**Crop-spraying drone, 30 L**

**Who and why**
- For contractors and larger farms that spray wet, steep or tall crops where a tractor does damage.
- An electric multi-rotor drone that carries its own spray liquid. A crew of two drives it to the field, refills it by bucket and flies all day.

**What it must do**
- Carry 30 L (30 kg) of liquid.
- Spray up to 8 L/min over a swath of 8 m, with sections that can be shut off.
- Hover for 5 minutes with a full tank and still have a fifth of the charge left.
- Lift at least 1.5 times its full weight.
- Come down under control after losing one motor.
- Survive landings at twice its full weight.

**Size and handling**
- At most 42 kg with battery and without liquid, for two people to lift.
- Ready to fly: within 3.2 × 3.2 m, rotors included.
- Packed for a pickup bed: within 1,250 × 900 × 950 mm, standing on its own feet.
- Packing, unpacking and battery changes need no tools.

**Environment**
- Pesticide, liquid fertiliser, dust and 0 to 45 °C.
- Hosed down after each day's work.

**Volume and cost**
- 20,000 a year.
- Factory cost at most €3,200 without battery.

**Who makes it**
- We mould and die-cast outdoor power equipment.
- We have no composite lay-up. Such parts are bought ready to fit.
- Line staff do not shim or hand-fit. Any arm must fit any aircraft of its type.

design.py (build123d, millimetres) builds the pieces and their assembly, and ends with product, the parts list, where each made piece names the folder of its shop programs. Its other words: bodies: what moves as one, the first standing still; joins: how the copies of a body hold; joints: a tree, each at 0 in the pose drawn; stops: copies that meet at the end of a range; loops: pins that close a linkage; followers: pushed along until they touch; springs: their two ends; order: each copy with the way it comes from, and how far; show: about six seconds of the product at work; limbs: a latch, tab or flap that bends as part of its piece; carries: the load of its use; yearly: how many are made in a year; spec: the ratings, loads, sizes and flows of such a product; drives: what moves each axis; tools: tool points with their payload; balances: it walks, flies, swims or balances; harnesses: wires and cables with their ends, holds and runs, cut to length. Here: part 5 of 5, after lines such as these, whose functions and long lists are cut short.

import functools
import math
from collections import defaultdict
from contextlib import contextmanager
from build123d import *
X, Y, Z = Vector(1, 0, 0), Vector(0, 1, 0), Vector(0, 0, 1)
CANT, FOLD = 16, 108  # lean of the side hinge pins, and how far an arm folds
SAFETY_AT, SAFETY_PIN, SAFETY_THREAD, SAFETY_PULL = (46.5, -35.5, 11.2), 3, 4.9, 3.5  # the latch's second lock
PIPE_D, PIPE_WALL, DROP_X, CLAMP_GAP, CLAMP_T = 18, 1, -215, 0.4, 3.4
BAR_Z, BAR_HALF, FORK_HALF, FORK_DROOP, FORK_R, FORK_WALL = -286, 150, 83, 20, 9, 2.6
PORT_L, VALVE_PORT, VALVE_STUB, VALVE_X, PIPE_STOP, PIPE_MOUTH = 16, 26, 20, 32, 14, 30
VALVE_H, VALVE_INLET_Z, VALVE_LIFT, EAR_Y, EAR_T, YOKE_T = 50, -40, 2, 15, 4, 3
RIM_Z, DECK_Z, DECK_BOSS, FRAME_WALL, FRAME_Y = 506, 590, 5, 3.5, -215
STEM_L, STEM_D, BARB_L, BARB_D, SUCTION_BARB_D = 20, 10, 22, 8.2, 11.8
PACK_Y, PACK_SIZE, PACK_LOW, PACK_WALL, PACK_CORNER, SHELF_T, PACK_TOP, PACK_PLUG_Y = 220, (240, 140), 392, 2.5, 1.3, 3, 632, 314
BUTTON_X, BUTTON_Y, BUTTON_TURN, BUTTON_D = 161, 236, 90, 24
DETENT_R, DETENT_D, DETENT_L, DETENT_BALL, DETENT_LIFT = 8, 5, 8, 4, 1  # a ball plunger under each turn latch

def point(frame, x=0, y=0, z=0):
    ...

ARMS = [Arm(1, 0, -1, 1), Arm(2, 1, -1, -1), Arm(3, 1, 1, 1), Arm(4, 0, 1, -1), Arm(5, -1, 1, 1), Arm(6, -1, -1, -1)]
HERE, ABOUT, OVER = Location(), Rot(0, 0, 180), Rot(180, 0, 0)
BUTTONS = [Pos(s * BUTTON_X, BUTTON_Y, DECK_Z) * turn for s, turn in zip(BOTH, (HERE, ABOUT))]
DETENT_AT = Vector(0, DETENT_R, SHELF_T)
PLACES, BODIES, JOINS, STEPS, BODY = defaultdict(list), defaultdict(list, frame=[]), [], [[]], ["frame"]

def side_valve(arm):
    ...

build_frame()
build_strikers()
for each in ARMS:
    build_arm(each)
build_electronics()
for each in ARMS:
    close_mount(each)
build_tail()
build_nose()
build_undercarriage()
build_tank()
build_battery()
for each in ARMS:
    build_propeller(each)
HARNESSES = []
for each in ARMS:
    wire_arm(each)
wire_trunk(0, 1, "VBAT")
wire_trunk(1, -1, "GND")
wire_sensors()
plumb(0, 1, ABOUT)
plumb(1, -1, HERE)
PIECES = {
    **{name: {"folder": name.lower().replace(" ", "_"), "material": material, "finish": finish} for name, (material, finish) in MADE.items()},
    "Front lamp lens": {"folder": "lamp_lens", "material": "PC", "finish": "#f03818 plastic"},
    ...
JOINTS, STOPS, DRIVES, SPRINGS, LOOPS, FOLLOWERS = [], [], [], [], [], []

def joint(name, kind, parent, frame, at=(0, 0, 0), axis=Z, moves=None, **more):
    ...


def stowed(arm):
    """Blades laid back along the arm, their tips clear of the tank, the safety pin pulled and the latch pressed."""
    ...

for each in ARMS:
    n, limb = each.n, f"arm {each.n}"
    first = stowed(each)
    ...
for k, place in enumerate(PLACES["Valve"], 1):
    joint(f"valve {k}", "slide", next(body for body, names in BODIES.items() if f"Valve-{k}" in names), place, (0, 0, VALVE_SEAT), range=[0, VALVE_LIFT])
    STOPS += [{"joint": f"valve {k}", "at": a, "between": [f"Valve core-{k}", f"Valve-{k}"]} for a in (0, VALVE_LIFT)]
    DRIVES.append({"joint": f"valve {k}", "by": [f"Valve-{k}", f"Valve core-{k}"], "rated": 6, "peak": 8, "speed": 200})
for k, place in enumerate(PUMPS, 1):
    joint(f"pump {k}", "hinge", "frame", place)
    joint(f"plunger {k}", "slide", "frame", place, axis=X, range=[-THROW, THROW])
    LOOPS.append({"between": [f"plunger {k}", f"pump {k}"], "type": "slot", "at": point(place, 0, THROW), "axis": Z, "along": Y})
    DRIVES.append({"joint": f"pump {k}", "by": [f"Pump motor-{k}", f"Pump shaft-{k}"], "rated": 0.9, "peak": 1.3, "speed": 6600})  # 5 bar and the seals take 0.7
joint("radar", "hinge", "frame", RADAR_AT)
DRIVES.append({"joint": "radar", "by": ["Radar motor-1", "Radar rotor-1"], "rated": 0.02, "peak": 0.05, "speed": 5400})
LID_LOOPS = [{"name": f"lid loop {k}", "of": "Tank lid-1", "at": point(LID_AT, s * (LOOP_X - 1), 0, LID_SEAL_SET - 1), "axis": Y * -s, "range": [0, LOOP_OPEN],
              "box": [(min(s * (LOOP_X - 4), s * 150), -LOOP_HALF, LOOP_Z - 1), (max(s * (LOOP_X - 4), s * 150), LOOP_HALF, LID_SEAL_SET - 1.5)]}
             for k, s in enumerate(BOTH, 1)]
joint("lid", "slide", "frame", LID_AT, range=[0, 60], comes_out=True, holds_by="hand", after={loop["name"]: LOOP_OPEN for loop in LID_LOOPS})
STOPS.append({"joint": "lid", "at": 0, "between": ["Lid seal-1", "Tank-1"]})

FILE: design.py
for k, place in enumerate(BUTTONS, 1):
    joint(f"turn latch {k}", "hinge", "frame", place, range=[0, BUTTON_TURN], holds_by=[f"Wave washer-{k}", f"Turn latch-{k}"])
    joint(f"detent {k}", "slide", "frame", place, DETENT_AT, range=[-DETENT_LIFT, 0])
    FOLLOWERS.append({"joint": f"detent {k}", "between": [f"Detent ball-{k}", f"Turn latch-{k}"], "toward": 1})
    STOPS += [{"joint": f"turn latch {k}", "at": a, "between": [f"Turn latch-{k}", f"Detent sleeve-{k}"]} for a in (0, BUTTON_TURN)]
# Seated, the battery is held by the two turn latches; once lifted, by the hand.
joint("battery", "slide", "frame", HERE, (0, PACK_Y, DECK_Z), range=[0, 230], comes_out=True, holds_by="hand", after={"turn latch 1": 90, "turn latch 2": 90})
STOPS.append({"joint": "battery", "at": 0, "between": ["Battery case-1", "Rear frame-1"]})

FLOWS = [{"of": "water", "bar": 4, "in": point(side_valve(ARMS[1]), -10 - STEM_L, 0, VALVE_INLET_Z + BARB_L - 2),
          "out": point(ARMS[1].tip, DROP_X + BAR_HALF, 0, BAR_Z - PORT_L - 15), "open": {"valve 1": VALVE_LIFT}, "shut": {"valve 1": 0}, "bore": 1.5},
         {"of": "water", "bar": 4, "in": point(PLACES["Suction manifold"][0], 0, BARB_L - 2), "out": point(PLACES["Delivery manifold"][0], 0, BARB_L - 2), "bore": 4}]
STOWED = {name: value for each in ARMS for name, value in stowed(each).items()}
VALVES = [f"valve {k}" for k in range(1, len(PLACES["Valve"]) + 1)]
FIRST_FOLDS, LAST_FOLDS = ([f"fold {n}" for n in numbers] for numbers in ((1, 3, 4, 5), (2, 6)))
SHOW = [
    {"move": dict.fromkeys(VALVES, VALVE_LIFT), "seconds": 0.2},
    {"move": {**{f"rotor {each.n}": each.hand * 1440 for each in ARMS}, "pump 1": 1080, "pump 2": 1080, "radar": 720}, "seconds": 3.5, "steady": True},
    {"move": {**dict.fromkeys(VALVES, 0), **{f"safety {each.n}": SAFETY_PULL for each in ARMS}}, "seconds": 0.2},
    {"move": {**STOWED, **{f"rotor {each.n}": each.hand * 1440 + STOWED[f"rotor {each.n}"] for each in ARMS}}, "seconds": 1},
    {"move": dict.fromkeys(FIRST_FOLDS, FOLD), "seconds": 1.2},
    {"move": dict.fromkeys(LAST_FOLDS, FOLD), "seconds": 1.2},
]

product = {
    "name": "Six-rotor agricultural spraying drone, 30 L",
    "yearly": 20000,
    "pieces": PIECES,
    "bodies": BODIES,
    "joins": JOINS,
    "joints": JOINTS,
    "stops": STOPS,
    "loops": LOOPS,
    "followers": FOLLOWERS,
    "limbs": LID_LOOPS,
    "springs": SPRINGS,
    "drives": DRIVES,
    "harnesses": HARNESSES,
    "tools": [{"on": "Tank-1", "at": [0, -30, 580], "payload_kg": 30}],
    "carries": [{"on": ["Tank-1"], "newtons": 295}],  # 30 of its 46 litres; the liquid presses on all its walls
    "balances": True,
    "order": STEPS[0],
    "show": SHOW,
    "spec": {
        "grams": 36500,  # 26.4 kg and a battery of 10.1 kg
        "volts": 51.8,
        "watts": 11000,
        "flows": FLOWS,
        "loads": [{"on": "Blade hub-2", "newtons": 183, "way": Z}, {"in": "Pump head-1", "bar": 6}],  # full thrust; the relief valve wide open
    },
}
